We run cleaning contracts in supermarkets, clinics and offices, and night staff are hard to find.
We want an autonomous floor scrubber-dryer robot that washes and dries hard floors by itself and looks after itself at a dock.

1. Volume 3,000 a year. Factory cost, with assembly, at most €6,000.
2. Scrub a path of at least 400 mm and pick the water up in the same pass. Brush load at least 200 N, also where the floor rises or dips by 10 mm.
3. Carry 30 litres of clean water and hold at least 20 litres of dirty water.
4. Drive at 1 m/s, climb an 8 % ramp with full water, and work 2.75 hours on a charge. Recharge within 2.5 hours.
5. At most 900 mm long, 800 mm wide, 1,200 mm high and 170 kg empty. Turn round in a 1,200 mm aisle.
6. Fit our dock, which meets the back of the robot: charging pads 345 mm above the floor, 54 mm either side of the centre line, 24 V and 30 A; filling probe on the centre line at 477 mm; drain gully for a spout at 233 mm, 104 mm to the robot's right.
7. See people, walls and stair edges in time to stop. Survive its own full push against a post. Stop button and key switch to IEC 60947-5-1, in 22.5 mm holes.
8. With no power, an attendant must be able to push it. The handle must bear 500 N downward; with empty tanks, that must lift the front over a 15 mm sill.
9. Brushes, squeegee and dirt trap come off without tools.
10. Everything lives with water and detergent.
11. We are a sheet-metal and assembly works, and buy plastics from outside. Our one welding bench takes nothing over 1 m, and fitters use hand tools.

## Design

**What the ramp and the aisle ask of the wheels**

At the brief's limit the robot weighs 170 kg plus 30 kg of water. An 8 % ramp then needs 200 × 9.81 × 0.08 = 157 N, and rolling at 2 % adds 39 N. Two hub motors of 10 N m on 150 mm tyres give 20 / 0.075 = 267 N. At 764 degrees a second they run 1.0 m/s.

A steered and driven front wheel could turn as tightly, but needs a steering drive and its bearing as well. The cost aim decides for two driven wheels and a plain caster ahead. Turning about the axle's middle, the robot sweeps a circle of about 910 mm.

Each hub shaft is clamped in an aluminium block on a 5 mm bent bracket. A wheel carries about 620 N, 63 mm outside the bracket's web. Alone, the 92 mm wide web would see 39 N m, about 100 MPa, and double that over a sill. A 25 × 20 mm steel bar therefore ties the two brackets near their feet.

**One large brush or two small ones**

A single 400 mm disc ahead of the tyres would end 475 mm before the axle. The caster's 160 mm swing circle ahead of it, and a handle 360 mm behind, make 995 mm: too long. Two 228 mm discs, 230 mm apart, let the caster stand in the notch between them. They scrub 458 mm, and turning against each other they cancel their pull on the steering. The price is a gap of 2 mm in the middle, which the bristles must close by splaying.

**Keeping 200 N on an uneven floor**

The deck weighs about 140 N, so weight alone isn't enough. A rigid actuator would add force, but would lift or overload the brushes on every wave. Here the actuator's upper pin rides on acetal blocks in upright slots, with 40 mm of travel. Its 50 mm stroke lowers the deck by 30 mm, then raises the pin by 20 mm against two springs. Each has a rate of 2 N/mm and is stretched by 30 mm, so the pair adds 120 N: 260 N in all. A 10 mm dip leaves 220 N; a 10 mm rise gives 300 N.

Parallel links, 120 mm long, keep the discs level at every height; a single hinge would tilt them. With friction of 0.3 at a mean radius of 90 mm, each disc needs 130 × 0.3 × 0.09 = 3.5 N m. Its gearmotor gives 4.5 N m. The deck plate is stainless steel, since it stands in the spray.

**A squeegee that follows by itself**

The rear blade spans 700 mm, well outside the scrubbed path, and trails behind the wheels. The beam swings 10 degrees each way about a pin. A second actuator lifts it by a rope over a pulley. A rigid rod would hold the blades off a dip; the rope goes slack and the squeegee rests on its own two casters. The crescent beam is die-cast, as it unites the curved blade seats, the suction port and the screw bosses.

**Water above, electrics below**

Tanks on the chassis floor, at 206 mm, would sit lower, but their last water would lie under the dock's 233 mm spout and need a pump. On a shelf at 440 mm the dirty water runs out to the dock by gravity. The electrics take the bay beneath, with the boards on a bulkhead under a drip roof, and no tank outlet stands over them.

The recovery tank holds less than the clean one, so a pump returns dirty water through two filters while the robot works. A solid water column to the riser's top at 860 mm needs 8.4 kPa; the fan can draw 16 kPa. That suction pulls each wide tank wall inward with about 0.156 m² × 16 kPa = 2.5 kN, hence the furrows and a tunnel from wall to wall. Both tanks are rotationally moulded in 6 mm HDPE. This gives the hollow tunnel in one piece, with cheaper tools than blow moulding.

The 16 kg battery stands in the nose, where it adds 16 × 9.81 × 0.282 = 44 N m to hold the caster down.

**A frame without a big weldment**

A welded tube frame, about 0.7 m long and 0.8 m high, would fit the bench, but 3,000 a year means twelve a day on the only one there is. A 12 mm steel plate, laser-cut and tapped, carries everything instead, with bent sheet screwed to it. Wheel brackets, tail legs and lift towers are each one pattern, turned round for the other side, which saves part numbers.

Two 30 × 30 × 3 mm uprights, 653 mm long, bring the handle's load down. From 500 N each takes 250 × 179 mm = 45 N m, or about 25 MPa at the screw holes. Two tail wheels, 20 mm off the floor and 120 mm behind the axle, limit tipping to about 10 degrees. The raised squeegee touches the floor first, at about 6 degrees, and is pushed up.

**Skin, eyes and knocks**

The shells are injection-moulded, with draft along each tool's opening. Only the two silver ones are painted; the dark ones keep the colour of their plastic, for cost. A lidar looks out of a slot above the bumper. A depth camera in the brow, 35 degrees down, sees the floor from 0.35 m ahead of the bumper.

The rubber edge gives 5 mm. Even at the wheels' peak push of 800 N, that stops a laden robot only from about 0.2 m/s, so lidar and cameras must do the work at speed. With people about, that takes a safety-rated scanner in the lidar's place, which cuts the wheels' torque without the computer; it will cost more. Such scanners are wider than the lidar, so the chassis plate's 54 mm opening must grow. Behind the edge, two 8 mm S355 backers lead a knock into the chassis.

**Bought parts, cables and hoses**

Motors, actuators, fan, pumps, valves, battery, computer, wheel drive and sensors are bought. Looms are tied to frame, uprights and tank strap, pass the chassis in bushes, and have slack at deck and lid. Feed and filter water runs in 8 mm push-in hose. The stop button has two channels: one opens the contactor and cuts the actuators, the other takes the torque from the wheels.

**Putting it together and keeping it running**

Running gear goes on the plate first, then the brush deck from below, the electrics, the shelf with fan and feed pump, the tanks, the strap over them, then the skin and handle, and last the discs and the squeegee. Discs hang on magnets behind hinged covers, the squeegee on two knobs, and the debris basket lifts out of the tank's hatch. A pedal draws both brake cables, so the robot rolls without power.

**Check against the brief**

The model below still lacks the scanner, the steel strip across the nose, the larger battery, the guard against catching at the squeegee's ends and the way to raise deck and squeegee by hand. Its parts list still lacks the switches' standard, the stainless flange screws and the coatings called for here. All of these hold up its release.

- Cost: not costed; parts and assembly are to be priced against the €6,000 before release. Bent sheet, repeated patterns, bought drives and little paint serve it; the scanner and the larger battery work against it.
- Path: 458 mm, met if the bristles close the 2 mm gap in the middle. That and the pick-up in one pass are to be tested.
- Brush load: met by calculation with new discs, 220 N at a 10 mm dip. Bristle wear uses up the same float: beyond 5 mm of it, the load in such a dip falls below 200 N. Discs must therefore be changed at 5 mm of wear, which uses up more of them. The deck's skirts end 6 mm above the new bristles' tips; at 1 mm they would by then carry part of the load. As 200 N leaves nothing in hand, the load is to be measured with worn discs, and the spray watched with new ones.
- Water: estimated at 30.7 and 25 litres at the floats; to be tested by filling.
- Speed and ramp: met with brushes and squeegee raised, 1.0 m/s, and 267 N against 196 N. Scrubbing uphill adds their drag; to be tested.
- Running time: not met in lasting use. 24 × 60 / 520 W = 2.77 hours, which only a new battery gives, run right down. The 520 W is an estimate, to be tested; an aged battery will fall short. It must grow to at least 70 Ah: at its nominal 25.6 V and with 80 % of its capacity left, 25.6 × 70 × 0.8 / 520 = 2.76 hours. That leaves nothing in hand, so the 520 W must be measured before the size is fixed; the dock can fill at most 30 × 2.5 = 75 Ah in time. The larger case needs room in the nose, where only 5 mm part the battery from the lidar and the scanner takes more: that both fit is still to be shown.
- Charging: 60 Ah at 30 A is 2 hours, and 70 Ah 2.3 hours. The current drops as the battery fills, so the larger one is to be tested.
- Size: met, 810 mm long, 1,070 mm high and 700 mm wide. The squeegee sets the width; swung, it reaches 355 mm from the centre line on one side. It stands out beyond the bumper, and can catch: rollers at its ends, or a mount that gives way, must be added.
- Mass: met, 151 kg, or 154 kg with the larger battery. Aisle: met, 910 mm.
- Dock positions: met, pads at 345 mm and 54 mm either side, filling port at 477 mm on the centre line, spout at 233 mm and 104 mm to the right.
- Stop button and key switch: the 22.5 mm holes are drawn, but the parts list must still call for IEC 60947-5-1.
- Seeing and stopping: not met without the scanner; with it, to be tested. It looks level, so stair edges rest on the depth cameras: their reaction time and the braking distance are to be worked out.
- Own push: not met in the middle of the nose. At 267 N the backers reach 267 / 800 × 56 % = 19 % of yield, by the following estimate. At the 800 N peak I would expect 6 mm backers just to reach yield at the end of a slot; at 8 mm their stress is (6/8)² = 56 % of that. Between their inner ends, about 120 mm of the nose has only the plastic bumper behind the rubber, so a thin post there is the worst case; to be tested. A steel strip ahead of the plastic must bridge the gap. With 800 × 0.12 / 4 = 24 N m on it and the rubber's height of 17 mm, it needs at least 5 mm of S355, which pushes the rubber forward; its final thickness, its fixing and the rubber's way over it are to be worked out.
- Handle and sill: 500 N × 0.344 m = 172 N m, against an estimated 118 N m on the caster with empty tanks, or 125 N m with the larger battery. The tail wheels clear the sill by 5 mm. Met on paper with brushes and squeegee raised; to be tested. The hollow posts bear the 500 N with 250 × 141 / 597 = 59 MPa, against 235 MPa for S235; their joints to the handle are to be worked out.
- Pushing without power: met through the pedal, with 181 × 9.81 × 0.02 = 36 N on the level. If the power fails during work, the self-locking actuator leaves the brushes down, and they drag with about 260 × 0.3 = 78 N. Crossing the sill like that isn't shown; a way to raise deck and squeegee by hand must be added.
- Tool-free brushes, squeegee and dirt trap: met.
- Water and detergent: the steel parts we make are coated, plated or stainless; long-term wear to be tested. The flange screws are only blackened and must be stainless; the brush hubs, axle blocks, strap posts and the spacers at fan and uprights are bare aluminium and need a coating.
- Works' limits: met. The longest welded piece is the 653 mm upright.

design.py (build123d, millimetres) builds the pieces and their assembly, and ends with product, the parts list, where each made piece names the folder of its shop programs. Its other words: bodies: what moves as one, the first standing still; joins: how the copies of a body hold; joints: a tree, each at 0 in the pose drawn; stops: copies that meet at the end of a range; loops: pins that close a linkage; couples: gears, screws, belts and cables; rolls: how it runs on the floor; springs: their two ends; cables: drawn only; order: each copy with the way it comes from, and how far; show: about six seconds of the product at work; along: threaded on before the wire is fixed; carries: the load of its use; yearly: how many are made in a year; spec: the ratings, loads, sizes and flows of such a product; drives: what moves each axis; tools: tool points with their payload; harnesses: wires and cables with their ends, holds and runs, cut to length. Part 1 of 5:

FILE: design.py
"""Autonomous scrubber-dryer with two disc brushes.

The origin is on the floor under the middle of the drive axle; the front is -y, the robot's left +x.
"""
import math
from functools import cache

from build123d import *


SIDES = (1, -1)  # left, right
FAR = 1200  # beyond every piece
CLEAR = {3: 3.4, 4: 4.5, 5: 5.5, 6: 6.6, 8: 9}  # clearance holes, ISO 273 medium
BEND_R = {1.5: 1.5, 2: 2, 3: 4, 4: 4, 5: 5, 6: 8}  # inside radius for each thickness
CUT, KEEP = Mode.SUBTRACT, Mode.INTERSECT
X, Y, Z = Vector(1, 0, 0), Vector(0, 1, 0), Vector(0, 0, 1)

# Frame levels
CHASSIS_Z, CHASSIS_T = 194, 12
FLOOR_Z = CHASSIS_Z + CHASSIS_T
SHELF_Z, SHELF_T = 440, 4
TANK_Z, SHELF_SCREW_Z = SHELF_Z + SHELF_T, 416
FRAME_X, FRAME_T = 209, 4  # outer face of a frame side
CLEAN_TOP, DIRTY_TOP = 800, 850
PAD_T, PAD_SQUEEZED, HOLD_T = 12, 9, 3  # foam takes up the tanks' moulding tolerance under the steel strap
HOLD_LOW, HOLD_HIGH = (top + PAD_SQUEEZED + HOLD_T for top in (CLEAN_TOP, DIRTY_TOP))  # the strap's upper faces
UPRIGHT_X, UPRIGHT_Y, UPRIGHT_W, UPRIGHT_WALL, UPRIGHT_R = 63, 165, 30, 3, 6  # two square tubes lead the handle's load to the chassis
UPRIGHT_TOP, UPRIGHT_BOLTS, RIVET_HEAD = HOLD_HIGH - HOLD_T, (712, 772, 832), 1.5
REAR_PLATE_Y, TOP_BRACKET_Y = 215, 156  # the faces that the rear shells are screwed to

# Body: rows of z, half width, front, rear
WAIST_Y = -65  # the widest line
BODY = [(150, 308, -417, 277), (325, 305, -408, 271), (500, 297, -393, 261), (675, 281, -371, 246), (850, 259, -341, 226), (1025, 231, -304, 202)]
FULL = (2.27, 2.15)  # how full the front and the rear of a section are; 2 is an ellipse
WALL, SEAM_GAP = 3.5, 1
SHELL_Z = 190  # lower edge of the shells, over the lidar slot
RIM = Plane(Location((0, -312, 847), (18, 0, 0)))  # top of the collar, from the lid's nose
RIM_H = 9
ARCH = [(-278, 150), (-225, 330), (-120, 500), (40, 660), (200, 775), (320, 820)]  # y, z: silver above, dark below
RECESS_TOP, RECESS_HALF, RECESS_SPREAD, RECESS_LEAN = 590, 110, 5.5, 1.7  # the front's tapered recess
BROW = [(76, 735, 50), (118, 838, 60), (190, 900)]  # x, z of the brow's left edge
LEDGE = [(0, -316, 845, 52), (50, -310, 847, 50), (100, -291, 854, 33), (150, -255, 869, 0), (200, -208, 890, -14)]  # x, y, z, fall in degrees
BROW_WINDOW = [(45, 760, 8), (35, 789, 8)]
COLOUR_CAMERA_Z = 747
FOOT_LUGS = [(100, -372), (202, -318)]  # x, y of the front shell's lower screws
TOP_LUG, WING_LUG, LUG_T, CLIP_T = (165, -185, 832), (212, -35, 900), 2.65, 0.6  # the silver shells hang under the collar
STUD = (10, 4)  # the neck of a stud under the collar, onto which a wing's lug slides
LAP, LAP_T, LAP_PLAY = 9, 2, 0.5  # the upper rear shell's edge runs on behind the side shells

# Dark side and rear shells
HAUNCH = [(-92, 150), (-70, 280), (0, 390), (130, 470), (330, 482), (520, 460)]  # y, z of the raised panel's edge
HAUNCH_H, HAUNCH_TOP = 7, 558
SKIRT = [(40, 321, -440, 299), (180, 317, -436, 294), (222, 298, -410, 266)]
SKIRT_EDGE = [(-80, 190), (-80, 50), (62, 50, 20), (98, 112, 60), (160, 156, 60), (400, 156)]  # y, z
REAR_SEAM_X = 150
TONGUE = [(98, 578, 55), (108, 735, 50), (148, 792), (148, 900)]  # x, z: the silver shell's tail
VENT, REAR_OVAL = (40, 655, 8, 7), (24, 15, 14)  # the tail's slot: half width, z, half height, radius; the sunk oval round each lower rear screw
SIDE_SCREWS = [(FRAME_X, -200, 230), (FRAME_X, 110, 240), (FRAME_X + SHELF_T, 110, SHELF_SCREW_Z)]  # where the wells meet the frame
SIDE_TIP = (UPRIGHT_X + UPRIGHT_W / 2 + RIVET_HEAD, UPRIGHT_Y, 675)  # a fourth well reaches the upright
SIDE_CAP, SIDE_CAP_D, SEAM_DEPTH = (50, 315), 48, 0.8  # y, z of the round panel in each haunch
# Lift-off doors over the air filter (left) and the water filters (right): front, rear, foot and top, and the faces of their magnets
DOORS, DOORWAYS = {1: (66, 194, 496, 600), -1: (-188, -18, 225, 390)}, {1: (92, 187, 503, 574), -1: (-181, -44, 231, 363)}
DOOR_MAGNETS = {1: [(253, 79, 520), (191, 166, 587)], -1: [(287, -130, 376), (294, -31, 250)]}
DOOR_R, DOOR_PLAY, DOOR_POST_D, STRIKE = 20, 0.3, 14, (12, 1.5)
REAR_SCREWS, UPPER_SCREW = [(108, 262), (108, 505)], (110, 909)  # x, z
FILL_Z, DOCK_LIDAR_Z, CHARGE_Z, CHARGE_Y, CHARGE_X, CHARGE_PITCH = 477, 413, 345, 246, 54, 50
CHARGE_SLEEVE = 10  # carries the current through the wall, so that no plastic lies in the lug's joint
KEY_AT, REAR_CAMERA_AT = (0, 218, 820), (0, 207, 915)  # pads in the upper rear shell
HANDLE_Z, POST_X, POST_D = 968, 110, 20

# Bumper and service covers: rows of z, inset from the base's outline
BASE, BASE_FULL = (320, -440, 297), (2.45, 2.15)
BUMPER = [(45, -3), (63, 0), (118, 4), (146, 16), (152, 26)]
LIP, EDGE_PROUD = [(45, -8), (56, -7.5)], 2  # moulded on the covers; on the bumper it is a rubber safety edge
LINER, LINER_FULL = (270, -338, 200), (3, 3)  # the back of the lidar slot
COVER_SEAM = [(200, -213), (360, -297)]  # x, y
COVER_PIN, COVER_PIN_D, COVER_TAB = (311.5, -58), 3, (72, 115)
CATCH = (264.5, -130, 180)  # the pad for a cover's magnet
BUMPER_SCREWS = [(105, -315), (185, -287)]
# A steel backer on each side leads a knock from the lip to the chassis. Turned by this angle: its web's edges, the slot for two screws' driver, and y, z of its bends
BACKER_TURN, BACKER_T, BACKER_R, BACKER_WEB, BACKER_SLOT = 28, 8, 16, (-36, 60), (20, 38)
BACKER_BENDS, BACKER_SCREWS = [(-316, CHASSIS_Z - BACKER_T / 2), (-378, 49)], [(x, -292) for x in (-22, 10, 42)]
SIDE_CAMERA, SIDE_CAMERA_TURN, BEZEL = (150, -386), 28, (43, -28, -3, 62)  # the sunk frame round each window: half width, front, rear, and its outer point

# Lid
LID_FOOT, LID_FOOT_SIZE = Plane(Location((0, -308, 840), (18, 0, 0))), (229, 261)  # from the nose: half width, half length
LID_TOP, LID_TOP_SIZE = Plane(Location((0, -295, 945), (14.5, 0, 0))), (212, 236)
LID_EDGE_R, LID_GAP, WELL_DEPTH = 18, 3, 12
SCREEN_W, SCREEN_L, SCREEN_V, GLASS_T = 256, 176, 227, 2
STOP_V, TOP_CAMERA_U, TOP_CAMERA_V = 367, -28, 88  # up the lid's top from its nose
PANEL_HOLE = 22.5  # IEC 60947-5-1
LID_WINDOW = [(54, 870, 22), (58, 914, 8)]
PAN_UP = 3  # the pan's underside above the lid's edge
PAN_SCREWS = [(120, -215, 945), (-120, -215, 945), (180, -50, 988), (-180, -50, 988), (0, 135, 1036)]
HINGE_Y, HINGE_Z, HINGE_X = 180, 1020, 78
CLEAN_NECK, DIRTY_NECK, HATCH_X = (-185, 148, 835), (4, 130, 895), 95  # y, width, top; the second is a hatch with round ends at this x
FUNNEL_Z, FUNNEL_D = 845, 100  # the collar leads what is spilt into the filler neck
HATCH_SEAL_T, HATCH_SQUEEZED = 8, 5.5  # a well in the collar is sealed on the hatch's neck, so that rinsing water runs into the tank
HATCH_Z, HATCH_WELL, HATCH_MOUTH = DIRTY_NECK[2] + HATCH_SQUEEZED + 3, 134, 106  # the well's floor, its width and that of its opening
COLLAR_SCREWS = [(120, -135, HOLD_LOW), (130, 105, HOLD_HIGH), *((x, y, z + LUG_T + CLIP_T) for x, y, z in (TOP_LUG, WING_LUG))]

# Chassis and running gear
CHASSIS = [(60, -404, 60), (140, -378, 150), (212, -330, 120), (262, -240, 200), (275, -130, 200), (275, 0, 200), (238, 130, 200), (150, 222, 100), (100, 260, 30), (60, 270, 10), (32, 270, 5), (32, 196, 20)]
WHEEL_D, WHEEL_W, TRACK = 150, 62, 484
AXLE_Z, AXLE_D, AXLE_FLATS = WHEEL_D / 2, 20, 17
BRACKET_X, BRACKET_T, BRACKET_HALF = 176, 5, 46  # inner face of a wheel bracket
BLOCK_X, BLOCK_T, BLOCK_HALF, BLOCK_H, CAP_T, CLAMP_GAP = BRACKET_X + BRACKET_T, 25, 45, 45, 12, 0.5
CAP_Z = AXLE_Z - AXLE_FLATS / 2
BLIND = (18, 23)  # depth of an M8 thread and of its drilled hole
DOWELS, DOWEL_D, DOWEL_L = [(159, -24), (159, 24)], 10, 16  # they align each wheel bracket
TIE_BAR, TIE_BAR_SIZE = (-33, 46), (25, 20)
CASTER_Y, CASTER_H, CASTER_D, CASTER_W, CASTER_TRAIL, CASTER_HOLES = -355, 128, 100, 40, 30, (84, 71)
CASTER_WEB_Y, CASTER_SHEET = -286, 6  # rear face of the caster bracket's web
LIDAR_Y = -366
LEG_X, LEG_T, LEG_W, TAIL_Y, TAIL_Z, TAIL_D, TAIL_W = 202, 6, 48, 120, 40, 40, 15  # tail wheels: clear of a 20 step and an 8 degree ramp, down before the robot tips

# Brush deck, drawn lifted
DISC_D, DISC_X, DISC_Y, DISC_H, BRISTLE_H = 228, 115, -180, 42, 25
DECK_UP, DECK_MORE = 12, 18  # over the floor as drawn, and the lift that is left
DECK_FLOAT, DECK_PRESS = 40, 20  # the actuator's upper pin rides on blocks in slots; at full stroke it has risen to their middle
DECK_SPRING, SPRING_X = (2, 18.5, 18, 69), 34  # wire, diameter, coils, free length: two add 120 N there to the deck's weight of 140 N
DECK_Z, DECK_T = DECK_UP + 52, 3
DECK_TOP = DECK_Z + DECK_T
DECK_SIDE = [(172, -303), (240, -240), (240, -120), (172, -57)]
SKIRT_SCREW_Z = DECK_Z - 16
MOTOR_PCD, SHAFT_D, KEY_W, HUB_FLATS, HUB_D, HUB_H, HUB_FLANGE, MAGNET_R = 96, 14, 5, 40, 72, 22, 8, 29
KEY_DEPTH, MAGNET, MAGNET_ANGLES = 2.3, (10, 3), (90, 210, 330)
HUB_Z = DECK_UP + DISC_H + HUB_FLANGE - HUB_H
NOZZLE = (98, -110)
LINK_L, LINK_W, LINK_T, BUSH_D = 120, 22, 6, 10
CHEEK_X = 50  # outer faces of anchor, deck bracket and tower
DECK_PIVOT_Y, DECK_PIVOT_Z, DECK_DROP = -250, (100, 160), 8
DECK_PIN_Y = DECK_PIVOT_Y + math.sqrt(LINK_L ** 2 - DECK_DROP ** 2)
ACTUATOR_SHUT, ACTUATOR_EYE, ACTUATOR_PIN_D, ACTUATOR_TUBE, ACTUATOR_OFFSET = 155, 20, 10, 34, 38
LIFT_Y, LIFT_LOW, LIFT_WAY, SPACER_D, TOWER_W = -185, 127, 22, 14, 80
SLIDE, SLIDE_H, SLIDE_FLANGE = (16, 30), 4, 2.5  # the tongue that runs in a tower's slot
LIFT_HIGH = LIFT_LOW + ACTUATOR_SHUT + DECK_MORE
SPRING_Z = (FLOOR_Z + 22.8, LIFT_HIGH + (SPACER_D + DECK_SPRING[0]) / 2)  # the hooks, in an eye bolt and over a spacer

# Squeegee, drawn lifted
SQUEEGEE_UP, ARM_PIVOT_Z = 30, (48, 122)  # the links lie level when the blades touch
ARM_PIN_Y = math.sqrt(LINK_L ** 2 - SQUEEGEE_UP ** 2)
CARRIER_Y, SWING_Y, SWING, SWING_STOP = 150, 205, 10, (84, 175)
BLADE_FLEX = 4  # the blades lie over by this before the casters bear
BEAM_Z, BEAM_TOP, BEAM_HALF, BEAM_WALL = SQUEEGEE_UP + 25, SQUEEGEE_UP + 58, 325, 3.5
SWING_T, SWING_SEAT, SWING_BORE, THRUST_D = 5, 20, 16, 35  # the swing plate turns between two thrust faces, which take the beam's pitch and roll
THRUST_T, SWING_FLANGE, SWING_PLAY = 1.5, 3, 0.15  # the flange of a bush and of a sleeve; their play lets the blades' tips follow the floor by 3
SWING_SLEEVE_L = SWING_FLANGE + SWING_PLAY + THRUST_T + SWING_T / 2
SWING_Z = BEAM_TOP + SWING_T / 2
YOKE_T, YOKE_Z, YOKE_TOP = 5, SWING_Z - SWING_SLEEVE_L, 124  # its level face and its upper edge
FRONT_ARC, REAR_ARC = (230, 640), (270, 538)  # y in the middle, radius
BLADE_T, BLADE_H, STRAP_T, STRAP_H, STRAP_Z = 3, 56, 1.5, 24, SQUEEGEE_UP + 42
FRONT_SPAN, REAR_SPAN = 31, 40.3  # half the angle of each blade
FRONT_BOLTS, REAR_BOLTS = (-27, -18, -6, 6, 18, 27), (-33, -24, -7, 7, 24, 33)
NOTCHES, NOTCH = range(-24, 25, 6), (6, 10)
PORT_Y, PORT_H, HOSE_BORE = 250, 26, 32
KNOB, ROLLER_SCREWS = (95, 242), [(150, 230), (188, 219)]
ROLLER, ROLLER_D, ROLLER_TRAIL = (170, 292), 40, 14
ROLLER_STEM, ROLLER_SET = 20, 3  # each stem screws up or down by this in its arm to set the blades, and a nut locks it
WINCH_Y, WINCH_Z, PULLEY_Y, PULLEY_R = -85, 170, 165, 12  # the squeegee's actuator and its rope
ROPE_KEEPER = 12.5  # a screw this far behind and above the pulley's pin keeps the slack rope in the groove

# Equipment bay
FRAME_FRONT, FRAME_REAR, FRAME_FOOT = -226, 125, 55  # the foot flange ends before the hand drain
FRAME_WAYS, PLUG_NOTCH = {1: (-50, 384), -1: (40, 258)}, (-150, 298, 390)  # y, z of the cable holes; a hand reaches the battery's plugs through the notch
HOSE_NOTCH = (-178, 374, 401)  # in the right side: the clean water hose is laid into it from the front
PANEL_Y, PANEL_TOP, PANEL_ROOF = -93, 430, 42  # the boards face the rear, under a drip roof
BATTERY, BATTERY_Y, TRAY_T, MAT_T = (360, 102, 208), -282, 2, 4  # in the nose, where it keeps the caster down
BATTERY_Z, BATTERY_REAR = FLOOR_Z + TRAY_T + MAT_T, BATTERY_Y + BATTERY[1] / 2
CLAMP_W, CLAMP_LIP, FOAM_T, FOAM_SQUEEZED = 50, 32, 5, 3.5
BOARD_Y, BOARD_Z, BOARD_T, BOARD_EDGE = PANEL_Y + 10, 368, 1.6, 5
POWER_BOARD, POWER_BOARD_X = (190, 100), 98
CONTROL_BOARD, CONTROL_BOARD_X = (190, 100), -98
COMPUTER_AT, WHEEL_DRIVE_AT = (FRAME_X, -15, 295), (45, -15, FLOOR_Z)
CONTACTOR_AT, FUSE_AT, SPEAKER_AT = (130, 70, FLOOR_Z), (186, -20, FLOOR_Z), (-88, -354, FLOOR_Z)
STUDS = {"fuse": (18, 20), "contactor": (10, 56)}  # half the pitch of their terminals, and how high these stand
FEED_Y, FEED_PUMP_X, VALVE_X, PUMP_PORT = -132, -95, 0, 36
RECYCLE_AT, FILTER_AT = (-FRAME_X, 7, 368), (-FRAME_X, -120, 368)
BOWL_PITCH, BOWL_OUT = 80, 44  # the bowls stand 22 apart and 15 off the frame, for their ring spanner
PEDAL_PIVOT, PEDAL_X, PEDAL_TOP, PEDAL_EAR_T = (260, FLOOR_Z + 19), 52, 286, 6
TOE_REACH, TOE_W = 55, 80  # a foot treads the pedal down by a toe plate, which ends so far behind the pivot
# Folded down, the pedal draws both brake release cables by 11 and rests 7 degrees past their dead centre
BRAKE_X, BRAKE_Z, BRAKE_PIN, BRAKE_PIN_D = 42, FLOOR_Z + 25, (PEDAL_PIVOT[0] + 4, PEDAL_PIVOT[1] + 15), 5.5

# Tanks: left halves of foot and top as x, y, radius
TANK_WALL, TANK_R, NECK_LIP = 6, 13, 16
CLEAN_PLAN = [(130, -355, 110), (265, -205, 150), (265, -86, 30)], [(135, -288, 100), (243, -168, 120), (243, -86, 30)]
DIRTY_PLAN = [(125, -78, 100), (262, -50, 30), (262, 144, 70)], [(125, -78, 100), (220, -58, 30), (220, 144, 80)]
POCKET_X, POCKET_Z = 36, 620
TUNNEL, TUNNEL_D = (-62, 700), 36  # x, z: it ties the recovery tank's wide walls together against the suction
RIBS, RIB_R, RIB_DEPTH = [((-88, 500), (-88, 625)), ((-30, 500), (-30, 625)), ((15, 675), (15, 800)), ((78, 675), (78, 800))], 9, 15  # x, z of their ends
CLEAN_FEET, DIRTY_FEET, TANK_FOOT = [(0, -185), (0, -300)], [(-172, DIRTY_NECK[0]), (-58, DIRTY_NECK[0])], (40, 11)  # moulded pilots in the shelf
SHELF_FRONT, HOLD_STEP, HOLD_POST, HOLD_POST_D = -359, -86.5, (185, -75), 12
PADS, PAD = [(88, -255, CLEAN_TOP), (88, -118, CLEAN_TOP), (183, -30, DIRTY_TOP), (70, 112, DIRTY_TOP)], (26, 36)
FAN_AT, FAN_D, FAN_H, FAN_BOLT_R, FAN_BOLTS, FAN_LUG = (118, DIRTY_NECK[0]), 132, 62, 76, (30, 150, 270), 6
FAN_Z = POCKET_Z - PAD_SQUEEZED - FAN_H
HORN_Z, EXHAUST_AT, EXHAUST_D, EXHAUST_Z = FAN_Z + 28, (FAN_AT[0], 140), 40, (CHASSIS_Z - 6, FAN_Z - 53)
AIR_BOX, CASSETTE_Z = (-38, 62, 38), (-65, -25)  # about the exhaust pipe and the horn: the air filter's ends and half width, and the levels of its cassette
RISER_AT, RISER_Z, AIR_PIPE_TOP, PIPE_WALL, GROMMET_D = (-114, DIRTY_NECK[0]), (418, 860), 855, 2, 38
CAGE_AT, BALL_D, BALL_LIFT = (FAN_AT[0] - 48, FAN_AT[1]), 38, 24
OVERFLOW_AT, OVERFLOW_Z = (140, -123), (CHASSIS_Z - 6, 784)
CLEAN_OUTLET, DIRTY_OUTLET, DRAIN, HAND_DRAIN = (-233, -128), (-6, 108), (-104, 66), (-229, 76)  # none stands over the electrics; the first is outside the frame
CLEAN_FLOAT, DIRTY_FLOAT, SPOUT = (100, -195), (20, 104), (DRAIN[0], REAR_PLATE_Y, 233)
HAND_HOSE, ELBOW_DROP, ELBOW_L, CUFF_AT, CUFF_TURN = (25, 31), 24, 40, (-75, 243), 15  # bore and diameter; the cuff is clipped under the chassis
TANK_INLETS = [(-175, -152), (-175, -124)]  # from the filters, from the fill port
PORT_HOLE, BOSS_HOLE, BOSS_H = 20, 24, 10  # every fitting screws from outside into a spin-welded boss
TUBE_D, DRAIN_D, PUSH_IN = 8, 20, 10  # outside diameters of the hoses, and how far they enter their push-in ports
BASKET_D, BASKET_H, BASKET_T, BASKET_RIM = 95, 70, 0.8, 4.5
COVER_WALL, COVER_RIBS, BOX_H = 2.5, range(-100, 101, 40), 45

# Top brackets, hinge and lid fittings
EAR_ANGLE, EAR_BOLTS, LID_OPEN = 238, (92, 122), 70  # the ears run down and forward from the hinge
STRUT_FOOT, STRUT_HEAD, STRUT_X = (169, 236), (46, 206), 91.5  # radius and angle from the hinge: 131 to 183 between the eyes
TOP_T, EAR_T, LID_BUFFER = 6, 6, (70, 40)
LID_STOP = (26, 203)  # a screw in each arm meets the ear's horn
ARM_SPAN, ARM_SCREWS = (140, 420), (156, 282, 408)  # from the lid's nose
PAN_TOP = PAN_UP + WALL
BROW_CAMERA, BROW_CAMERA_SIZE = Location((0, -346, 779.5), (35, 0, 0)), (60, 14, 16)  # its lenses stand high in the window, and see the floor from 0.35 m ahead of the bumper
COLOUR_CAMERA = Location((0, -316, COLOUR_CAMERA_Z))
LID_CAMERA = Location((0, -276, 892))

# Handle
HANDLE_D, HANDLE_WALL = 32, 2
HANDLE_Y, HANDLE_R, HANDLE_SPAN = 59, 285, 40  # centre, radius and half angle of the bow
HORN_R, HORN_TURN, HORN_L = 55, 103, 38
HORN_GRIP = 1.5 * HANDLE_D  # a straight before each horn
FOOT_W, FOOT_T, FOOT_PITCH = 24, 10, 30  # each post's foot lies flat on its bracket, under two screws one over the other
POST_Y, POST_END, POST_FLOOR, POST_WELL = TOP_BRACKET_Y + FOOT_T, 322, 37, 14

# Fasteners: kind, thread, length. Those without a lock nut or a locking patch are set with thread locker.
FASTENERS = {
    **{f"Cap screw M{d}x{n}": ("ISO4762", d, n) for d, n in ((3, 6), (5, 6), (6, 12), (6, 45), (6, 75), (6, 120), (8, 14), (8, 16), (8, 20), (8, 25), (8, 60))},
    **{f"Button screw M{d}x{n}": ("ISO7380", d, n) for d, n in ((4, 6), (4, 8), (4, 10), (6, 12), (6, 16), (6, 20))},
    **{f"Flange screw M6x{n}": ("ISO7380-2", 6, n) for n in (12, 16)},
    **{f"Shoulder screw 8x{n}": ("ISO7379", 6, n) for n in (10, 16)},
    "Tapping screw": ("TAPPING", 3.5, 13),
}
CLINCH = {6: (8.7, 11, 4), 8: (10.5, 12.7, 5.5)}  # self-clinching nuts: hole, body diameter and height
HEADS = {  # diameter, height, key
    "ISO4762": {3: (5.5, 3, 2.5), 5: (8.5, 5, 4), 6: (10, 6, 5), 8: (13, 8, 6)}, "ISO7380": {4: (7.6, 2.2, 2.5), 6: (10.5, 3.3, 4)}, "ISO7380-2": {6: (13.6, 3.3, 4)},
    "TAPPING": {3.5: (6.6, 2.9, 2.5)}, "ISO7379": {6: (13, 5.5, 4)},
}
BUSH_L, BUSH_PLAY = 9.8, 0.1
FLOAT_HEAD, VALVE_L, SPOUT_H = 24, 104, 22
UNION_D, UNION_Z, UNION_L = 26.4, -21, 10  # the drain valve's union, G3/4 to ISO 228: thread, sealing face, and the nut's hold
SEAL_T, SEAL_SQUEEZED = 2, 1.6

# Wiring. Plugs on the boards: u, v and the nets from pin 1 on
LINK_NETS = "ENABLE DOCKED BUS PWM3 SENSE3 PWM2 SENSE2 PWM1 SENSE1"
POWER_PLUGS = {
    "J10": (-76, -42, "GND"), "J11": (-54, -42, "VBAT"), "J12": (75, -36, "LOW1 HIGH1"), "J13": (43, -36, "LOW2 HIGH2"), "J14": (11, -36, "LOW3 HIGH3"),
    "J15": (62, 38, f"{LINK_NETS} SGND"), "J16": (-26, -36, "GND WHEELS"), "J17": (-74, 36, "CHARGE- DOCK"), "J18": (-74, -12, "CHARGE- CHARGE+"),
}
CONTROL_PLUGS = {
    "J1": (-74, -38, "+24V GND"), "J2": (76, -14, "PC GND CANH CANL"), "J3": (78, 0, "LIDAR GND"), "J4": (-62, 38, f"{LINK_NETS} GND"), "J5": (50, -38, "CANH CANL GND ENABLE STOP COIL"),
    "J6": (-34, -38, "WATER FEED WATER RECYCLE WATER VALVE WATER DRAIN DIRTY GND CLEAN GND FULL"), "J7": (78, 14, "BUTTON STOP ARM ENABLE"), "J8": (74, -38, "STRIP GND"),
    "J9": (20, -38, "DECK_A DECK_B BLADE_A BLADE_B"),
}
CABLE_WAYS, CABLE_WAY_D, TIE_H = [(46, 96), (-46, 96), (183, -212), (-38, -113)], 22, 5
SOCKETS = {"USB-A": (12.6, 5.2, 12), "USB-C": (8.6, 2.8, 6.5), "RJ45": (11.9, 7, 13), "XT30": (10.4, 5.4, 6), "XT60": (15.7, 7.4, 8), "XT90": (21.2, 10.2, 10), "SB50": (35.7, 16.2, 15), "Mini-Fit 2x8": (35, 9.8, 9),
           "Micro-Fit 2x2": (7.1, 7.1, 6), "JST XH 2": (7.5, 5.9, 5), "JST XH 4": (12.5, 5.9, 5), "Superseal 2": (14.2, 13.2, 12), "Superseal 3": (20.2, 13.2, 12)}  # along the row, across it, deep

# Fixings that end in a nut, with the thickness under the screw's seat
NUTTED = {"deck pivots": 4, "deck pins": 4, "arm pivots": BRACKET_T, "arm pins": 4, "swing stops": YOKE_T, "pulley pin": 4, "tail wheels": LEG_T, "pedal": 4.6 + PEDAL_EAR_T,
          "hinge pins": EAR_T, "strut foot": TOP_T, "strut head": 4, "contacts": WALL + 2.5, "top brackets": TOP_T + UPRIGHT_W,
          "shell wings": 4.6 + STUD[1], "shelf rear": REAR_PLATE_Y - UPRIGHT_Y + UPRIGHT_W / 2}
PLAIN_NUTS = ["arm pivots", "swing stops", "tail wheels", "hinge pins", "strut foot"]  # set with thread locker, as the screw ends short of a nylon ring
LOCK_NUTS = [name for name in NUTTED if name not in PLAIN_NUTS]
# Fixings that end in a self-clinching nut: the piece that holds it, and the thickness under the screw's seat
CLINCHED = {
    "caster": ("Caster bracket", 9), "link anchor": ("Link anchor", 10), "yoke": ("Squeegee carrier", 9), "swing pin": ("Squeegee yoke", 2 * SWING_SLEEVE_L + YOKE_T),
    "deck bracket": ("Deck plate", 7), "brush motors": ("Deck plate", 9), "panel": ("Electronics panel", 7), "collar": ("Tank strap", 6), "brow bracket": ("Tank strap", 7),
    "shelf": ("Frame side {}", 8), "strap foot": ("Tank shelf", 7), "fan": ("Tank shelf", FAN_Z + FAN_LUG - SHELF_Z), "rear shell": ("Rear plate", 6), "lid arms": ("Lid arm {}", 7.5),
    "handle": ("Top bracket {}", POST_FLOOR + FOOT_T + TOP_T), "handle feet": ("Top bracket {}", FOOT_T + TOP_T),
    **{f"side {name} {hand}": ("Frame side {}", grip) for hand in ("left", "right") for name, grip in (("foot", 7), ("top", 11))},
}
BUSHED = ["deck pivots", "deck pins", "arm pivots", "arm pins", "hinge pins"]
COVER_OPEN = 100


# ---------------------------------------------------------------- features shared by the pieces

def across(x):
    """The sketch plane (y, z) at x."""
    return Plane.YZ.offset(x)


def facing(y):
    """The sketch plane (x, z) at y; it looks forward."""
    return Plane.XZ.offset(-y)


def level(z):
    return Plane.XY.offset(z)


def at(point, way=Z):
    """The place of a piece whose own z axis points that way."""
    way = Vector(way).normalized()
    return Location(Plane(point, x_dir=Y.cross(way).cross(way) * -1 if abs(way.X) > 0.9 else X - way * way.X, z_dir=way))


def both(points):
    """Points on the left, with their twins on the right."""
    return [(side * p[0], *p[1:]) for p in points for side in SIDES]


def whole(half):
    """A symmetric outline from its left half."""
    return [*half, *((-p[0], *p[1:]) for p in reversed(half) if p[0])]


def outline(corners, radius=0):
    """A flat face through corners (u, v) or (u, v, radius)."""
    with BuildSketch() as sketch:
        turn = sum(a[0] * b[1] - a[1] * b[0] for a, b in zip(corners, [*corners[1:], corners[0]]))
        Polygon(*[c[:2] for c in corners][::1 if turn > 0 else -1], align=None)
        for u, v, r, *_ in ((*c, radius) for c in corners):
            if r:
                fillet(sketch.vertices().sort_by_distance((u, v, 0))[0], r)
    return sketch.face()


def oblong(u0, u1, v0, v1, radius=0):
    return outline([(u0, v0), (u1, v0), (u1, v1), (u0, v1)], radius)


def stadium(reach, d):
    """A slot along u whose round ends have their centres so far from the middle."""
    with BuildSketch() as sketch:
        SlotCenterToCenter(2 * reach, d)
    return sketch.face()


def prism(plane, face, depth):
    return Solid.extrude(plane * face, plane.z_dir * depth)


def block(x0, x1, y0, y1, z0, z1, radius=0):
    return prism(level(z0), oblong(x0, x1, y0, y1, radius), z1 - z0)


def rod(start, way, length, d, d_end=None):
    """A cylinder, or a cone, from a point along a way."""
    plane = Plane(at(start, way))
    return Solid.make_cone(d / 2, d_end / 2, length, plane) if d_end else Solid.make_cylinder(d / 2, length, plane)


def drafted(start, way, length, d, degrees):
    return rod(start, way, length, d, d + 2 * length * math.tan(math.radians(degrees)))


def blend(*faces, ruled=True):
    return Solid.make_loft([f.outer_wire() for f in faces], ruled)


def holes(points, way, d, reach=13):
    """Holes through the wall at each point."""
    add([rod(Vector(p) - Vector(way) * reach, way, 2 * reach, d) for p in points], mode=CUT)


def turned(profile):
    """A solid of revolution about z through (radius, z)."""
    return Solid.revolve(Plane.XZ * outline(profile), 360, Axis.Z)


def stretched(profile, reach):
    """A solid of revolution whose halves are drawn apart along x, each by so much."""
    end = Pos(reach, 0) * Rot(0, 0, -90) * Solid.revolve(Plane.XZ * outline(profile), 180, Axis.Z)
    return prism(across(-reach), outline(whole([p for p in profile if p[0]])), 2 * reach) + [end, Rot(0, 0, 180) * end]


def mirrored(piece):
    with BuildPart() as twin:
        add(piece)
        mirror(about=Plane.YZ, mode=Mode.REPLACE)
    return twin.part


def folded(plane, path, t, width, radius=None):
    """Sheet of thickness t, bent along a path (its middle), and so wide."""
    r, points = radius or BEND_R[t], [Vector(*p) for p in path]
    ways = [(b - a).normalized() for a, b in zip(points, points[1:])]
    faces = {1: [], -1: []}
    for p, a, b in zip(points, [ways[0], *ways], [*ways, ways[-1]]):
        turn = a.cross(b).Z
        for side, corners in faces.items():
            q = p + Z.cross(a + b) * (side * t / 2 / (1 + a.dot(b)))
            corners.append((q.X, q.Y, 0 if abs(turn) < 1e-6 else r if turn * side > 0 else r + t))
    return prism(plane, outline(faces[1] + faces[-1][::-1]), width)


def hexagon(start, way, length, flats):
    return prism(Plane(at(start, way)), outline([(flats / 3 ** 0.5 * math.cos(k * math.pi / 3), flats / 3 ** 0.5 * math.sin(k * math.pi / 3)) for k in range(6)]), length)


def polar(centre, radius, angles):
    return [Vector(centre) + X.rotate(Axis.Z, a) * radius for a in angles]


def drill(*names, d=None, tapped=False, reach=19):
    """Holes for the screws of these fixings."""
    for name in names:
        kind, sites = fixings()[name]
        size = d or (FASTENERS[kind][1] if tapped else CLEAR[FASTENERS[kind][1]])
        add([rod(p + way, -way, reach + 1, size) for p, way in sites], mode=CUT)


def tap(*names, **how):
    drill(*names, tapped=True, **how)


def clinch(*names):
    """Holes for the self-clinching nuts of these fixings."""
    for name in names:
        drill(name, d=CLINCH[FASTENERS[fixings()[name][0]][1]][0])


# ---------------------------------------------------------------- the skin

def girth(z, half, front, rear, inset=0, full=FULL, back=False):
    """A level section of the body. For pieces at the back the curve starts at the nose."""
    points = []
    for k in range(12 * back, 12 * back + 24):
        s, c = math.sin(k * math.pi / 12), math.cos(k * math.pi / 12)
        n = full[c > 0]
        r = (abs(s) ** n + abs(c) ** n) ** (-1 / n)
        points.append(Vector(-(half - inset) * r * s, WAIST_Y + ((rear - WAIST_Y if c > 0 else WAIST_Y - front) - inset) * r * c, z))
    return Wire([Edge.make_spline(points, periodic=True, parameters=list(range(25)))])


@cache
def body(inset=0, back=False):
    return Solid.make_loft([girth(*row, inset, back=back) for row in BODY])


def over_rim(height):
    """All that lies above the collar's top, moved by height."""
    return prism(RIM.offset(height), oblong(-500, 500, -300, 800), 500)


def under(curve, grow=0):
    """The area behind and below a curve in the side view."""
    points = [(y - 0.7 * grow, z + 0.7 * grow) for y, z in curve]
    with BuildSketch() as side:
        with BuildLine():
            Spline(*points)
            Polyline(points[-1], (points[-1][0], 0), (points[0][0], 0), points[0])
        make_face()
    return side.face()


def sideways(face):
    """A side view drawn through the left flank, on a slant that gives its edges draft."""
    way = Vector(1, -0.015, 0.015)
    return Solid.extrude(Pos(way * -290) * (across(315) * face), way * 340)


def under_arch(grow=0):
    left = sideways(under(ARCH, grow))
    return [left, left.mirror(Plane.YZ)]


def brow_zone(grow=0):
    """The brow seen from the front; its edge has draft."""
    edge = lambda g: outline(whole([(x + 0.8 * g, z - 0.8 * g, *r) for x, z, *r in BROW]))
    return blend(facing(-400) * edge(grow + 2), facing(-200) * edge(grow - 2))


def recess(depth=0):
    """The front's recess: bevelled sides, and a floor that runs out toward the foot."""
    def edge(y):
        out = (-384 - y) * 1.2
        half, top = RECESS_HALF + 16 + out + depth / 2, RECESS_TOP + out + depth / 2
        foot = half + (top - 100) * math.tan(math.radians(RECESS_SPREAD))
        with BuildSketch() as sketch:
            with BuildLine():
                Polyline((half, top + half ** 2 / 900), (foot, 100), (-foot, 100), (-half, top + half ** 2 / 900))
                ThreePointArc((-half, top + half ** 2 / 900), (0, top), (half, top + half ** 2 / 900))
            make_face()
            fillet(sketch.vertices().group_by(Axis.Y)[-1], 34 + out / 4)
        return facing(y + depth) * sketch.face()
    floor = body(1.5 + depth).rotate(Axis((0, BODY[0][2], SHELL_Z), X), -RECESS_LEAN)
    return blend(edge(-425), edge(-345)) - floor


def lug(x, y, z, reach, seat, up=1, web=0, d=CLEAR[6]):
    """A lug that runs forward from a screw at x, y, and bears at z on a seat that ends so far ahead; it is slotted toward the rear, and a web joins it to the flank."""
    draft, lift = (length * math.tan(math.radians(0.55)) for length in (reach, seat + 6))
    x0, x1 = sorted((x, x + math.copysign(web, x)))
    tip, root = oblong(x0 - 15, x1 + 15, z + up * lift, z + up * 2.5), oblong(x0 - 18, x1 + 18, z + up * (lift - draft), z + up * (2.5 + draft))
    slot = Pos(x, y) * outline(whole([(d / 2, -d / 2 - 0.2, 3), (d / 2 + 0.3, 10)]))
    return blend(facing(y + 8) * tip, facing(y + 8 - reach) * root) - prism(level(z - 5), slot, 10)


def wells(points, way, length=130):
    """Screw wells whose floors bear at the points."""
    return [drafted(p, way, length, 20, 1.5) for p in points]


def bore_wells(points, way, length=140, screw=6):
    add([drafted(Vector(p) + way * 3, way, length, 14.5, 1.5) for p in points], mode=CUT)
    holes(points, way, CLEAR[screw], 4)


def window(plane, shape, depth, draft=1.5):
    """A cutter that widens outward from its plane; shape gives the outline, grown by so much."""
    return blend(plane * shape(0), plane.offset(depth) * shape(abs(depth) * math.tan(math.radians(draft))))


def pane(half_w, z, half_h, radius):
    return lambda g: oblong(-half_w - g, half_w + g, z - half_h - g, z + half_h + g, radius + g)


def trapezoid(corners):
    (x0, z0, r0), (x1, z1, r1) = corners
    return lambda g: outline(whole([(x0 + g, z0 - g, r0 + g), (x1 + g, z1 + g, r1 + g)]))


def make_front_shell():
    with BuildPart() as room:
        add(body(WALL))
        add(recess(WALL), mode=CUT)
        add([lug(*p, 135, 6, web=80) for p in both([TOP_LUG])], mode=CUT)
        add([lug(x, y, CHASSIS_Z, 60, 26, -1) for x, y in both(FOOT_LUGS)], mode=CUT)
    with BuildPart() as shell:
        add(body())
        add(recess(), mode=CUT)
        add(room.part, mode=CUT)
        seam = WAIST_Y - SEAM_GAP / 2  # the silver skin is parted at its widest line
        add(prism(across(-400), outline([(-450, SHELL_Z - 2), (seam, SHELL_Z + 2), (seam, FAR), (-450, FAR)]), 800), mode=KEEP)
        add([*under_arch(SEAM_GAP), over_rim(-RIM_H - 0.3), brow_zone(SEAM_GAP)], mode=CUT)
    return shell.part


def tongue(grow=0):
    return window(facing(180), lambda g: outline(whole([(x + grow - g, z - grow + g, *r) for x, z, *r in TONGUE])), -120, 0.7)


def arch_lap():
    """The stock of the joggled edge that lies behind the left side shell."""
    flank = prism(level(SHELL_Z), outline([(REAR_SEAM_X + 30, WAIST_Y - 10), (400, WAIST_Y - 10), (400, 300), (REAR_SEAM_X, 300)]), FAR)
    return (flank & sideways(under(ARCH, SEAM_GAP + LAP_T))) - body(WALL + LAP_PLAY + LAP_T, back=True)


def foot_wells(wall, start, depth):
    """The handle's feet pass the shell in these."""
    shape = lambda g: Rot(0, 0, 90) * stadium(FOOT_PITCH / 2, FOOT_W + 2 * (0.5 + wall + g))
    return [Pos(x, 0, HANDLE_Z - FOOT_PITCH / 2) * window(facing(POST_Y + start), shape, -depth, 1) for x, in both([(POST_X,)])]


def make_upper_rear_shell(drilled=True):
    screws = both([(UPPER_SCREW[0], TOP_BRACKET_Y, UPPER_SCREW[1])])
    with BuildPart() as room:
        add(body(WALL, back=True))
        lap = arch_lap()
        add([lap, lap.mirror(Plane.YZ)], mode=CUT)
        add([*wells(screws, Y), *foot_wells(2.5, 1, 40), *(drafted(Vector(p) - Y * 3, Y, 30, 48, 15) for p in (KEY_AT, REAR_CAMERA_AT))], mode=CUT)
        add([Rot(0, 0, 180) * lug(x, -y, z, 170, 6, web=40, d=STUD[0] + 0.2) for x, y, z in both([WING_LUG])], mode=CUT)
    with BuildPart() as shell:
        add(body(back=True))
        add(room.part, mode=CUT)
        add(block(-400, 400, WAIST_Y + SEAM_GAP / 2, 400, SHELL_Z, FAR), mode=KEEP)
        add([block(-30, 30, 100, 400, 0, 700).fuse(*under_arch(SEAM_GAP)) - tongue() - body(WALL + LAP_PLAY, back=True), over_rim(-RIM_H - 0.3)], mode=CUT)
        add([zone - tongue(3) for zone in under_arch(-LAP)], mode=CUT)
        add([drafted(p, Y, 30, 44, 15) for p in (KEY_AT, REAR_CAMERA_AT)], mode=CUT)
        bore_wells(screws, Y)
        add([*foot_wells(0, 0, 50), window(facing(230), pane(*VENT), -40)], mode=CUT)
        holes([REAR_CAMERA_AT, KEY_AT] if drilled else [REAR_CAMERA_AT], Y, PANEL_HOLE)
    return shell.part


@cache
def haunch(inset=0):
    """The raised lower panel, which flares into the skirt over the wheels."""
    return body(inset - HAUNCH_H, True) + Solid.make_loft([girth(z - inset / 3, *row, inset, back=True) for z, *row in SKIRT], True)


def raised(grow):
    """The zone of the raised panel, with its bevelled edge."""
    bevel = Vector(1, 0.8, -0.5)
    return Solid.extrude(Pos(bevel * -200) * (across(305) * under(HAUNCH, grow)), bevel * 240)


def door_zone(frame, grow=0, radius=DOOR_R):
    """A frame drawn through the left flank, with draft."""
    y0, y1, z0, z1 = frame
    edge = lambda g: oblong(y0 - g, y1 + g, z0 - g, z1 + g, radius + g)
    return blend(across(150) * edge(grow - 2), across(330) * edge(grow + 1))


def side_shell(side, drilled):
    """The shell of that side, drawn on the left."""
    strikes = [Vector(p) - X * STRIKE[1] for p in DOOR_MAGNETS[side]]
    skirt = lambda grow: block(100, 400, -90, 400, 0, SHELL_Z - 3 + grow)
    edge = lambda flare: outline([(y * flare, 300 + (z - 300) * flare, *r) for y, z, *r in ((-400, SHELL_Z), *SKIRT_EDGE, (400, FAR), (-400, FAR))])
    pin_x, pin_y = COVER_PIN
    ear = lambda z: blend(across(pin_x - 7) * oblong(pin_y - 7, pin_y + 7, z - 2, z + 2), across(pin_x + 13) * oblong(pin_y - 10, pin_y + 10, z - 2.3, z + 2.3))
    with BuildPart() as room:
        add(body(WALL, back=True))
        add(haunch(WALL) & (raised(-1.5) + skirt(-1)))
        add([*wells([*SIDE_SCREWS, SIDE_TIP], X), ear(COVER_TAB[0] - 3.6), ear(COVER_TAB[1] + 3.6)], mode=CUT)
        add(door_zone(DOORS[side], 2.5) - body(WALL + DOOR_PLAY + 2.5, back=True), mode=CUT)  # the door's rebate
        add(wells([p - X * 3 for p in strikes], X, 50), mode=CUT)
    with BuildPart() as shell:
        add(body(back=True))
        add(haunch() & (raised(0) + skirt(0)))
        add(room.part, mode=CUT)
        add(window(across(300), lambda g: oblong(-100, pin_y + 9 + g, COVER_TAB[0] - 0.8 - g, COVER_TAB[1] + 0.8 + g), 30, 0.7), mode=CUT)
        flank = blend(across(325) * edge(1), across(125) * edge(1.03)) & block(REAR_SEAM_X + SEAM_GAP / 2, 400, -400, 400, 0, FAR)
        add(flank + rod(Vector(SIDE_TIP) - X, X, 80, 30), mode=KEEP)
        add(under_arch()[0], mode=KEEP)
        add(drafted((270, *SIDE_CAP), X, 50, SIDE_CAP_D, 3) - body(SEAM_DEPTH - HAUNCH_H, True), mode=CUT)
        bore_wells([*SIDE_SCREWS, SIDE_TIP], X)
        add(door_zone(DOORS[side]) - body(WALL + DOOR_PLAY, back=True), mode=CUT)
        add([door_zone(DOORWAYS[side], radius=12), *(drafted(p, X, 50, DOOR_POST_D + 0.5, 1.5) for p in strikes)], mode=CUT)
        if drilled:
            holes([(pin_x, pin_y, sum(COVER_TAB) / 2)], Z, COVER_PIN_D, 30)
    return shell.part


def make_side_shell_left(drilled=True):
    return side_shell(1, drilled)


def make_side_shell_right(drilled=True):
    return mirrored(side_shell(-1, drilled))


def filter_door(side):
    """The door of that side, drawn on the left. Two posts stand in the shell's wells, and carry its magnets."""
    front, rear, foot, _ = DOORS[side]
    with BuildPart() as room:
        add(body(WALL, back=True))
        add(haunch(WALL) & raised(-3.5))
        add([drafted(p, X, 40, DOOR_POST_D, 1) - drafted(p, X, 40, MAGNET[0] - 1, -1) for p in DOOR_MAGNETS[side]], mode=CUT)
    with BuildPart() as leaf:
        add(body(back=True))
        add(haunch() & raised(0))
        add(door_zone(DOORS[side], -SEAM_GAP), mode=KEEP)
        add(room.part, mode=CUT)
        add(door_zone((front + 32, front + 62, foot - 20, foot + 22), radius=12), mode=CUT)  # for a finger
        add([drafted(p, X, MAGNET[1], MAGNET[0] + 0.2, -1) for p in DOOR_MAGNETS[side]], mode=CUT)
    return leaf.part


def make_air_filter_door():
    return filter_door(1)


def make_water_filter_door():
    return mirrored(filter_door(-1))


def make_rear_shell():
    screws = both([(x, REAR_PLATE_Y, z) for x, z in REAR_SCREWS])
    step = lambda z: prism(across(-200), outline([(100, 0), (400, 0), (400, z - 65), (100, z + 45)]), 400)
    charge_bay = lambda wall: window(facing(CHARGE_Y - wall), pane(106 + wall / 2, CHARGE_Z, 30 + wall / 2, 14), -50, 18)
    with BuildPart() as room:
        add(body(WALL, back=True))
        add(haunch(WALL) & step(HAUNCH_TOP - 3))
        add([*wells(screws, Y), charge_bay(WALL + 0.5)], mode=CUT)
    with BuildPart() as shell:
        add(body(back=True))
        add(haunch() & step(HAUNCH_TOP))
        add(room.part, mode=CUT)
        half = REAR_SEAM_X - SEAM_GAP / 2
        add(window(facing(180), lambda g: oblong(g - half, half - g, SKIRT_EDGE[-1][1] - 3 + g, FAR), -130, 0.6), mode=KEEP)
        add(prism(across(-200), under(ARCH, -3.5), 400), mode=KEEP)
        add([tongue(SEAM_GAP), charge_bay(0)], mode=CUT)
        add([window(facing(230), pane(60, z, 15, 8), -80) for z in (FILL_Z, DOCK_LIDAR_Z)], mode=CUT)
        add(window(facing(240), pane(60, 245, 45, 5), -80), mode=CUT)  # the pedal's opening
        ovals = [Pos(X * x) * window(facing(245), pane(REAR_OVAL[0], z, *REAR_OVAL[1:]), -40, 3) for x, z in both(REAR_SCREWS[:1])]
        add([patch - body(SEAM_DEPTH - HAUNCH_H, True) for patch in ovals], mode=CUT)
        add(drafted(SPOUT, Y, 80, PORT_HOLE + 1, 1), mode=CUT)  # the dock's drain port
        bore_wells(screws, Y)
        add([drafted(p, -way, 8, CLEAR[6] if abs(p.X) > CHARGE_X else CHARGE_SLEEVE + 0.5, -1) for p, way in fixings()["contacts"][1]], mode=CUT)
    return shell.part


def base_skirt(wall, lipped=False):
    rows = LIP + BUMPER[1:] if lipped else BUMPER
    return Solid.make_loft([girth(z - wall * (1 if z > 150 else 0.4), *BASE, inset + wall, BASE_FULL) for z, inset in rows], True)


@cache
def base_ring(cover=False):
    """Skirt, shelf and the back of the lidar slot, which the bumper is cut from; for a service cover, with lip and knuckle."""
    liner = lambda wall, top: Solid.make_loft([girth(140 - wall, *LINER, wall - 1.5, LINER_FULL), girth(top, *LINER, wall, LINER_FULL)], True)
    (x, y), (low, high) = COVER_PIN, COVER_TAB
    boss = window(level(low), lambda g: oblong(x - 4 - g, x + 20, y - 4.5 - g, y + 20, 3), high - low, 0.8)
    with BuildPart() as ring:
        add([base_skirt(0, cover), liner(0, CHASSIS_Z)])
        add(base_skirt(WALL, True) - boss if cover else base_skirt(WALL), mode=CUT)
        add(liner(WALL, CHASSIS_Z - 3), mode=CUT)
        add(liner(28, CHASSIS_Z + 5), mode=CUT)
    return ring.part


def ahead_of_cover(shift):
    (x0, y0), (x1, y1) = COVER_SEAM
    return Solid.extrude(outline(whole([(x1, -500), (x1, y1 + shift), (x0, y0 + shift)])), Vector(0, 4, 300))


def side_camera_place(side):
    return Pos(side * SIDE_CAMERA[0], SIDE_CAMERA[1], 134) * Rot(0, 0, side * SIDE_CAMERA_TURN)


def side_camera_screws():
    return [(side_camera_place(side) * Pos(u, 21, 0)).position for side in SIDES for u in (-22, 22)]


def strip_lead():
    """Where the contact strip's wires leave its back, and their way in through the skirt, over the backer."""
    lip = girth(57, *BASE, -1.1, BASE_FULL)
    return lip @ 0.44, Z.cross(lip % 0.44)

def make_bumper(drilled=True):
    with BuildPart() as bumper:
        add(base_ring())
        add(ahead_of_cover(0), mode=KEEP)
        add([drafted(p, Z, 16, 8, 1) for p in side_camera_screws()])
        add([drafted(p, Z, 13, 2.8, -0.6) for p in side_camera_screws()], mode=CUT)
        for side in SIDES:  # the side cameras look up through these
            eye = lambda g: oblong(-36 - g, 36 + g, -27 - g, -10 + g, 2)
            add(window(Plane(side_camera_place(side)).offset(-14), eye, 40), mode=CUT)
            half, front, rear, point = BEZEL
            frame = lambda g: outline([(side * u, v) for u, v in ((-half - g, front - g), (half + g, front - g), (point + 2 * g, rear - 3), (half + g, rear + g), (-half - g, rear + g))], 2)
            add(window(Plane(side_camera_place(side)).offset(-16), frame, 40) - base_skirt(SEAM_DEPTH), mode=CUT)
        holes(both([(x, y, CHASSIS_Z) for x, y in BUMPER_SCREWS]), Z, CLEAR[6])
        add([drafted((x, y, 146), Z, 8, 14, 1) for x, y in both(FOOT_LUGS)], mode=CUT)  # the way to the front shell's screws
        if drilled:
            holes(strip_lead()[:1], strip_lead()[1], 6)
    return bumper.part


def make_bumper_backer_left():
    (y0, high), (y1, low), (x0, x1), t = *BACKER_BENDS, BACKER_WEB, BACKER_T
    heel, toe = y0 + 46, y1 - 14
    plan = [(x0, heel, 6), (x1 - 22, heel, 6), (x1 - 8, heel - 16, 4), (x1, heel - 16, 2), (x1, toe), (x1 + 24, toe, 2), (x1 + 24, -500),
            (-152, -500), (-152, toe - 5, 2), (-120, toe, 20), (x0, toe)]
    with BuildPart() as blank:
        add(folded(across(-160), [(heel, high), (y0, high), (y1, low), (-450, low)], t, 260, BACKER_R))
        add(prism(level(0), outline(plan), CHASSIS_Z), mode=KEEP)
        fall = Vector(0, y1 - y0, low - high).normalized()
        add(prism(Plane(Vector(0, y0, high), X, X.cross(fall)).offset(-t), oblong(*BACKER_SLOT, 30, 150, 8.5), 2 * t), mode=CUT)
        add(block(*BACKER_SLOT, toe, y1 + 20, 0, low + 25), mode=CUT)
    with BuildPart() as backer:
        add(blank.part, rotation=(0, 0, BACKER_TURN))
        add(Solid.extrude(Face(girth(0, *BASE, WALL - 1.2, BASE_FULL)), Z * FLOOR_Z), mode=KEEP)
        drill("backers")
    return backer.part


def make_bumper_backer_right():
    return mirrored(make_bumper_backer_left())


@cache
def make_service_cover_left():
    (pin_x, pin_y), (low, high) = COVER_PIN, COVER_TAB
    edge, (x, y, z) = SKIRT_EDGE[0][0] - 2, CATCH
    with BuildPart() as cover:
        add(base_ring(True))
        add(window(level(z - 7), lambda g: oblong(x + 0.1 - g, x + 3, y - 7 - g, y + 7 + g), 20, 0.55))
        add(prism(across(200), outline([(-400, 0), (edge - 0.8, 0), (edge, low), (pin_y + 4, low), (pin_y + 3.5, high), (edge, high), (edge - 0.8, SHELL_Z - 1), (-400, SHELL_Z - 1)]), 150), mode=KEEP)
        add(ahead_of_cover(2), mode=CUT)
        add(drafted((pin_x, pin_y, low), Z, high - low, 4, -0.55), mode=CUT)
    return cover.part


def make_service_cover_right():
    return mirrored(make_service_cover_left())


def oval(plane, size, grow=0):
    return plane * Pos(0, size[1]) * Face(Wire([Edge.make_ellipse(size[0] + grow, size[1] + grow)]))


def lid_well(grow, depth):
    """The hollow in the collar that the lid sits in."""
    drop = (depth - 6.5) / RIM.z_dir.Z
    return blend(Pos(0, 0, -drop) * oval(LID_FOOT, LID_FOOT_SIZE, LID_GAP + grow), Pos(0, 0, 30) * oval(LID_FOOT, LID_FOOT_SIZE, LID_GAP + grow + 1.5))


def ledge(depth=0):
    """What the sloping ledge over the brow takes off the body."""
    faces = []
    for x, y, z, fall in whole(LEDGE[::-1]):
        down = Vector(-math.cos(math.radians(fall)), -math.sin(math.radians(fall)))
        top = Vector(y, z) + Vector(-down.Y, down.X) * depth
        a, b = top - down * 25, top + down * 110
        faces.append(Wire.make_polygon([(x, a.X, a.Y), (x, b.X, b.Y), (x, b.X, 950), (x, a.X, 950)]))
    return Solid.make_loft(faces)


def brow_windows():
    return [window(facing(-335), trapezoid(BROW_WINDOW), 90), drafted((0, -335, COLOUR_CAMERA_Z), -Y, 90, 9, 1)]


def funnel(wall=0):
    """The well over the filler neck, whose spout hangs free in the mouth."""
    (y, d, top), r, floor = CLEAN_NECK, FUNNEL_D / 2 + wall, FUNNEL_Z - wall
    low, rim = top - 13 + wall, d / 2 - 2 + wall
    return Pos(0, y) * turned([(0, low), (r - 0.5, low), (r, floor), (rim, floor), (rim + 2, floor + 100), (0, floor + 100)])


def hatch_well(wall=0):
    return window(level(HATCH_Z - wall), lambda g: Pos(0, DIRTY_NECK[0]) * stadium(HATCH_X, HATCH_WELL + 2 * (wall + g)), 100, 1)


def make_collar(windows=True):
    """The dark rim round the lid, with the camera brow and the deck over the tanks."""
    screws = both(COLLAR_SCREWS)
    with BuildPart() as room:
        add(body(WALL))
        for cutter in (over_rim(-3), ledge(3), lid_well(3, WELL_DEPTH + 3), wells(screws, Z), funnel(3), hatch_well(3)):
            add(cutter, mode=CUT)
    with BuildPart() as shells:  # where the shells stand instead
        add(prism(RIM.offset(-RIM_H), oblong(-500, 500, -600, 800), -FAR))
        add(brow_zone(), mode=CUT)
        add(Solid.extrude(Pos(0, 0, 30) * oval(LID_FOOT, LID_FOOT_SIZE, LID_GAP + 6), Z * -200), mode=CUT)
    with BuildPart() as collar:
        add(body())
        add(over_rim(0), mode=CUT)
        fillet(collar.faces().sort_by(Axis.Z)[-1].edges(), 5)
        for cutter in (ledge(), lid_well(0, WELL_DEPTH), room.part, shells.part):
            add(cutter, mode=CUT)
        bore_wells(screws, Z)
        add([funnel(), hatch_well()], mode=CUT)
        add(window(level(HATCH_Z - 4), lambda g: Pos(0, DIRTY_NECK[0]) * stadium(HATCH_X, HATCH_MOUTH + 2 * g), 5, 1), mode=CUT)
        for x0, x1, y0, y1 in ((-85, -70, 118, 182), (-64, -22, 146, 174)):  # right hinge ear, lid cables
            add(window(level(950), lambda g: oblong(x0 - g, x1 + g, y0 - g, y1 + g - 1, 3), 62, 0.6), mode=CUT)
        stay = lambda g: outline([(70 - g, 114 - g), (81 - g, 98 - g), (102 + g, 98 - g), (102 + g, 160 + g), (85 + g, 168 + g), (85 + g, 181 + g), (70 - g, 181 + g)], 3)
        add(window(level(950), stay, 62, 0.6), mode=CUT)  # left hinge ear and gas spring
        for side in SIDES:
            add(window(level(HINGE_Z - 16.5), lambda g: oblong(side * (71 - g), side * (84 + g), 172, 200), 10, 1), mode=CUT)
        if windows:
            add(brow_windows(), mode=CUT)
    return collar.part


@cache
def lid_body(inset=0):
    with BuildPart() as dome:
        add(blend(oval(LID_FOOT.offset(-inset / 10), LID_FOOT_SIZE, -inset), oval(LID_TOP.offset(-inset), LID_TOP_SIZE, -0.8 * inset)))
        fillet(dome.faces().sort_by(Axis.Z)[-1].edges(), LID_EDGE_R - inset)
    return dome.part


def on_lid(u, v, w=0):
    return Location(LID_TOP) * Pos(u, v, w)


def lid_window():
    return window(facing(-275), trapezoid(LID_WINDOW), 90)


def make_lid(opened=True):
    sunk = lambda face, depth: Solid.extrude(LID_TOP.offset(-depth) * face, Z * 20)
    glass = lambda g: oblong(-SCREEN_W / 2 - g, SCREEN_W / 2 + g, SCREEN_V - SCREEN_L / 2 - g, SCREEN_V + SCREEN_L / 2 + g, 6)
    with BuildPart() as lid:
        add(lid_body())
        add(lid_body(WALL) - [drafted(p, Z, 30, 7.5, 0.8) for p in PAN_SCREWS], mode=CUT)  # bosses
        add([drafted(p, Z, 17, 2.8, -0.6) for p in PAN_SCREWS], mode=CUT)
        add([sunk(glass(1), GLASS_T), sunk(oblong(-38, 38, TOP_CAMERA_V - 12, TOP_CAMERA_V + 12, 11), 1.5)], mode=CUT)
        add([sunk(glass(-8), WALL + 1), sunk(Pos(TOP_CAMERA_U, TOP_CAMERA_V) * Face(Wire.make_circle(8)), WALL + 1)], mode=CUT)
        if opened:
            add(lid_window(), mode=CUT)
            holes([LID_TOP.from_local_coords((0, STOP_V, 0))], LID_TOP.z_dir, PANEL_HOLE)
        for side in SIDES:  # the hinge arms leave here
            add(window(level(980), lambda g: oblong(side * (HINGE_X - 8 - g), side * (HINGE_X + 8 + g), 153 - g, 200), 70, 1), mode=CUT)
    return lid.part


# ---------------------------------------------------------------- chassis and running gear

def dowels():
    return both([(*p, CHASSIS_Z) for p in DOWELS])


def spring_eyes():
    return both([(SPRING_X, LIFT_Y, FLOOR_Z + 4)])
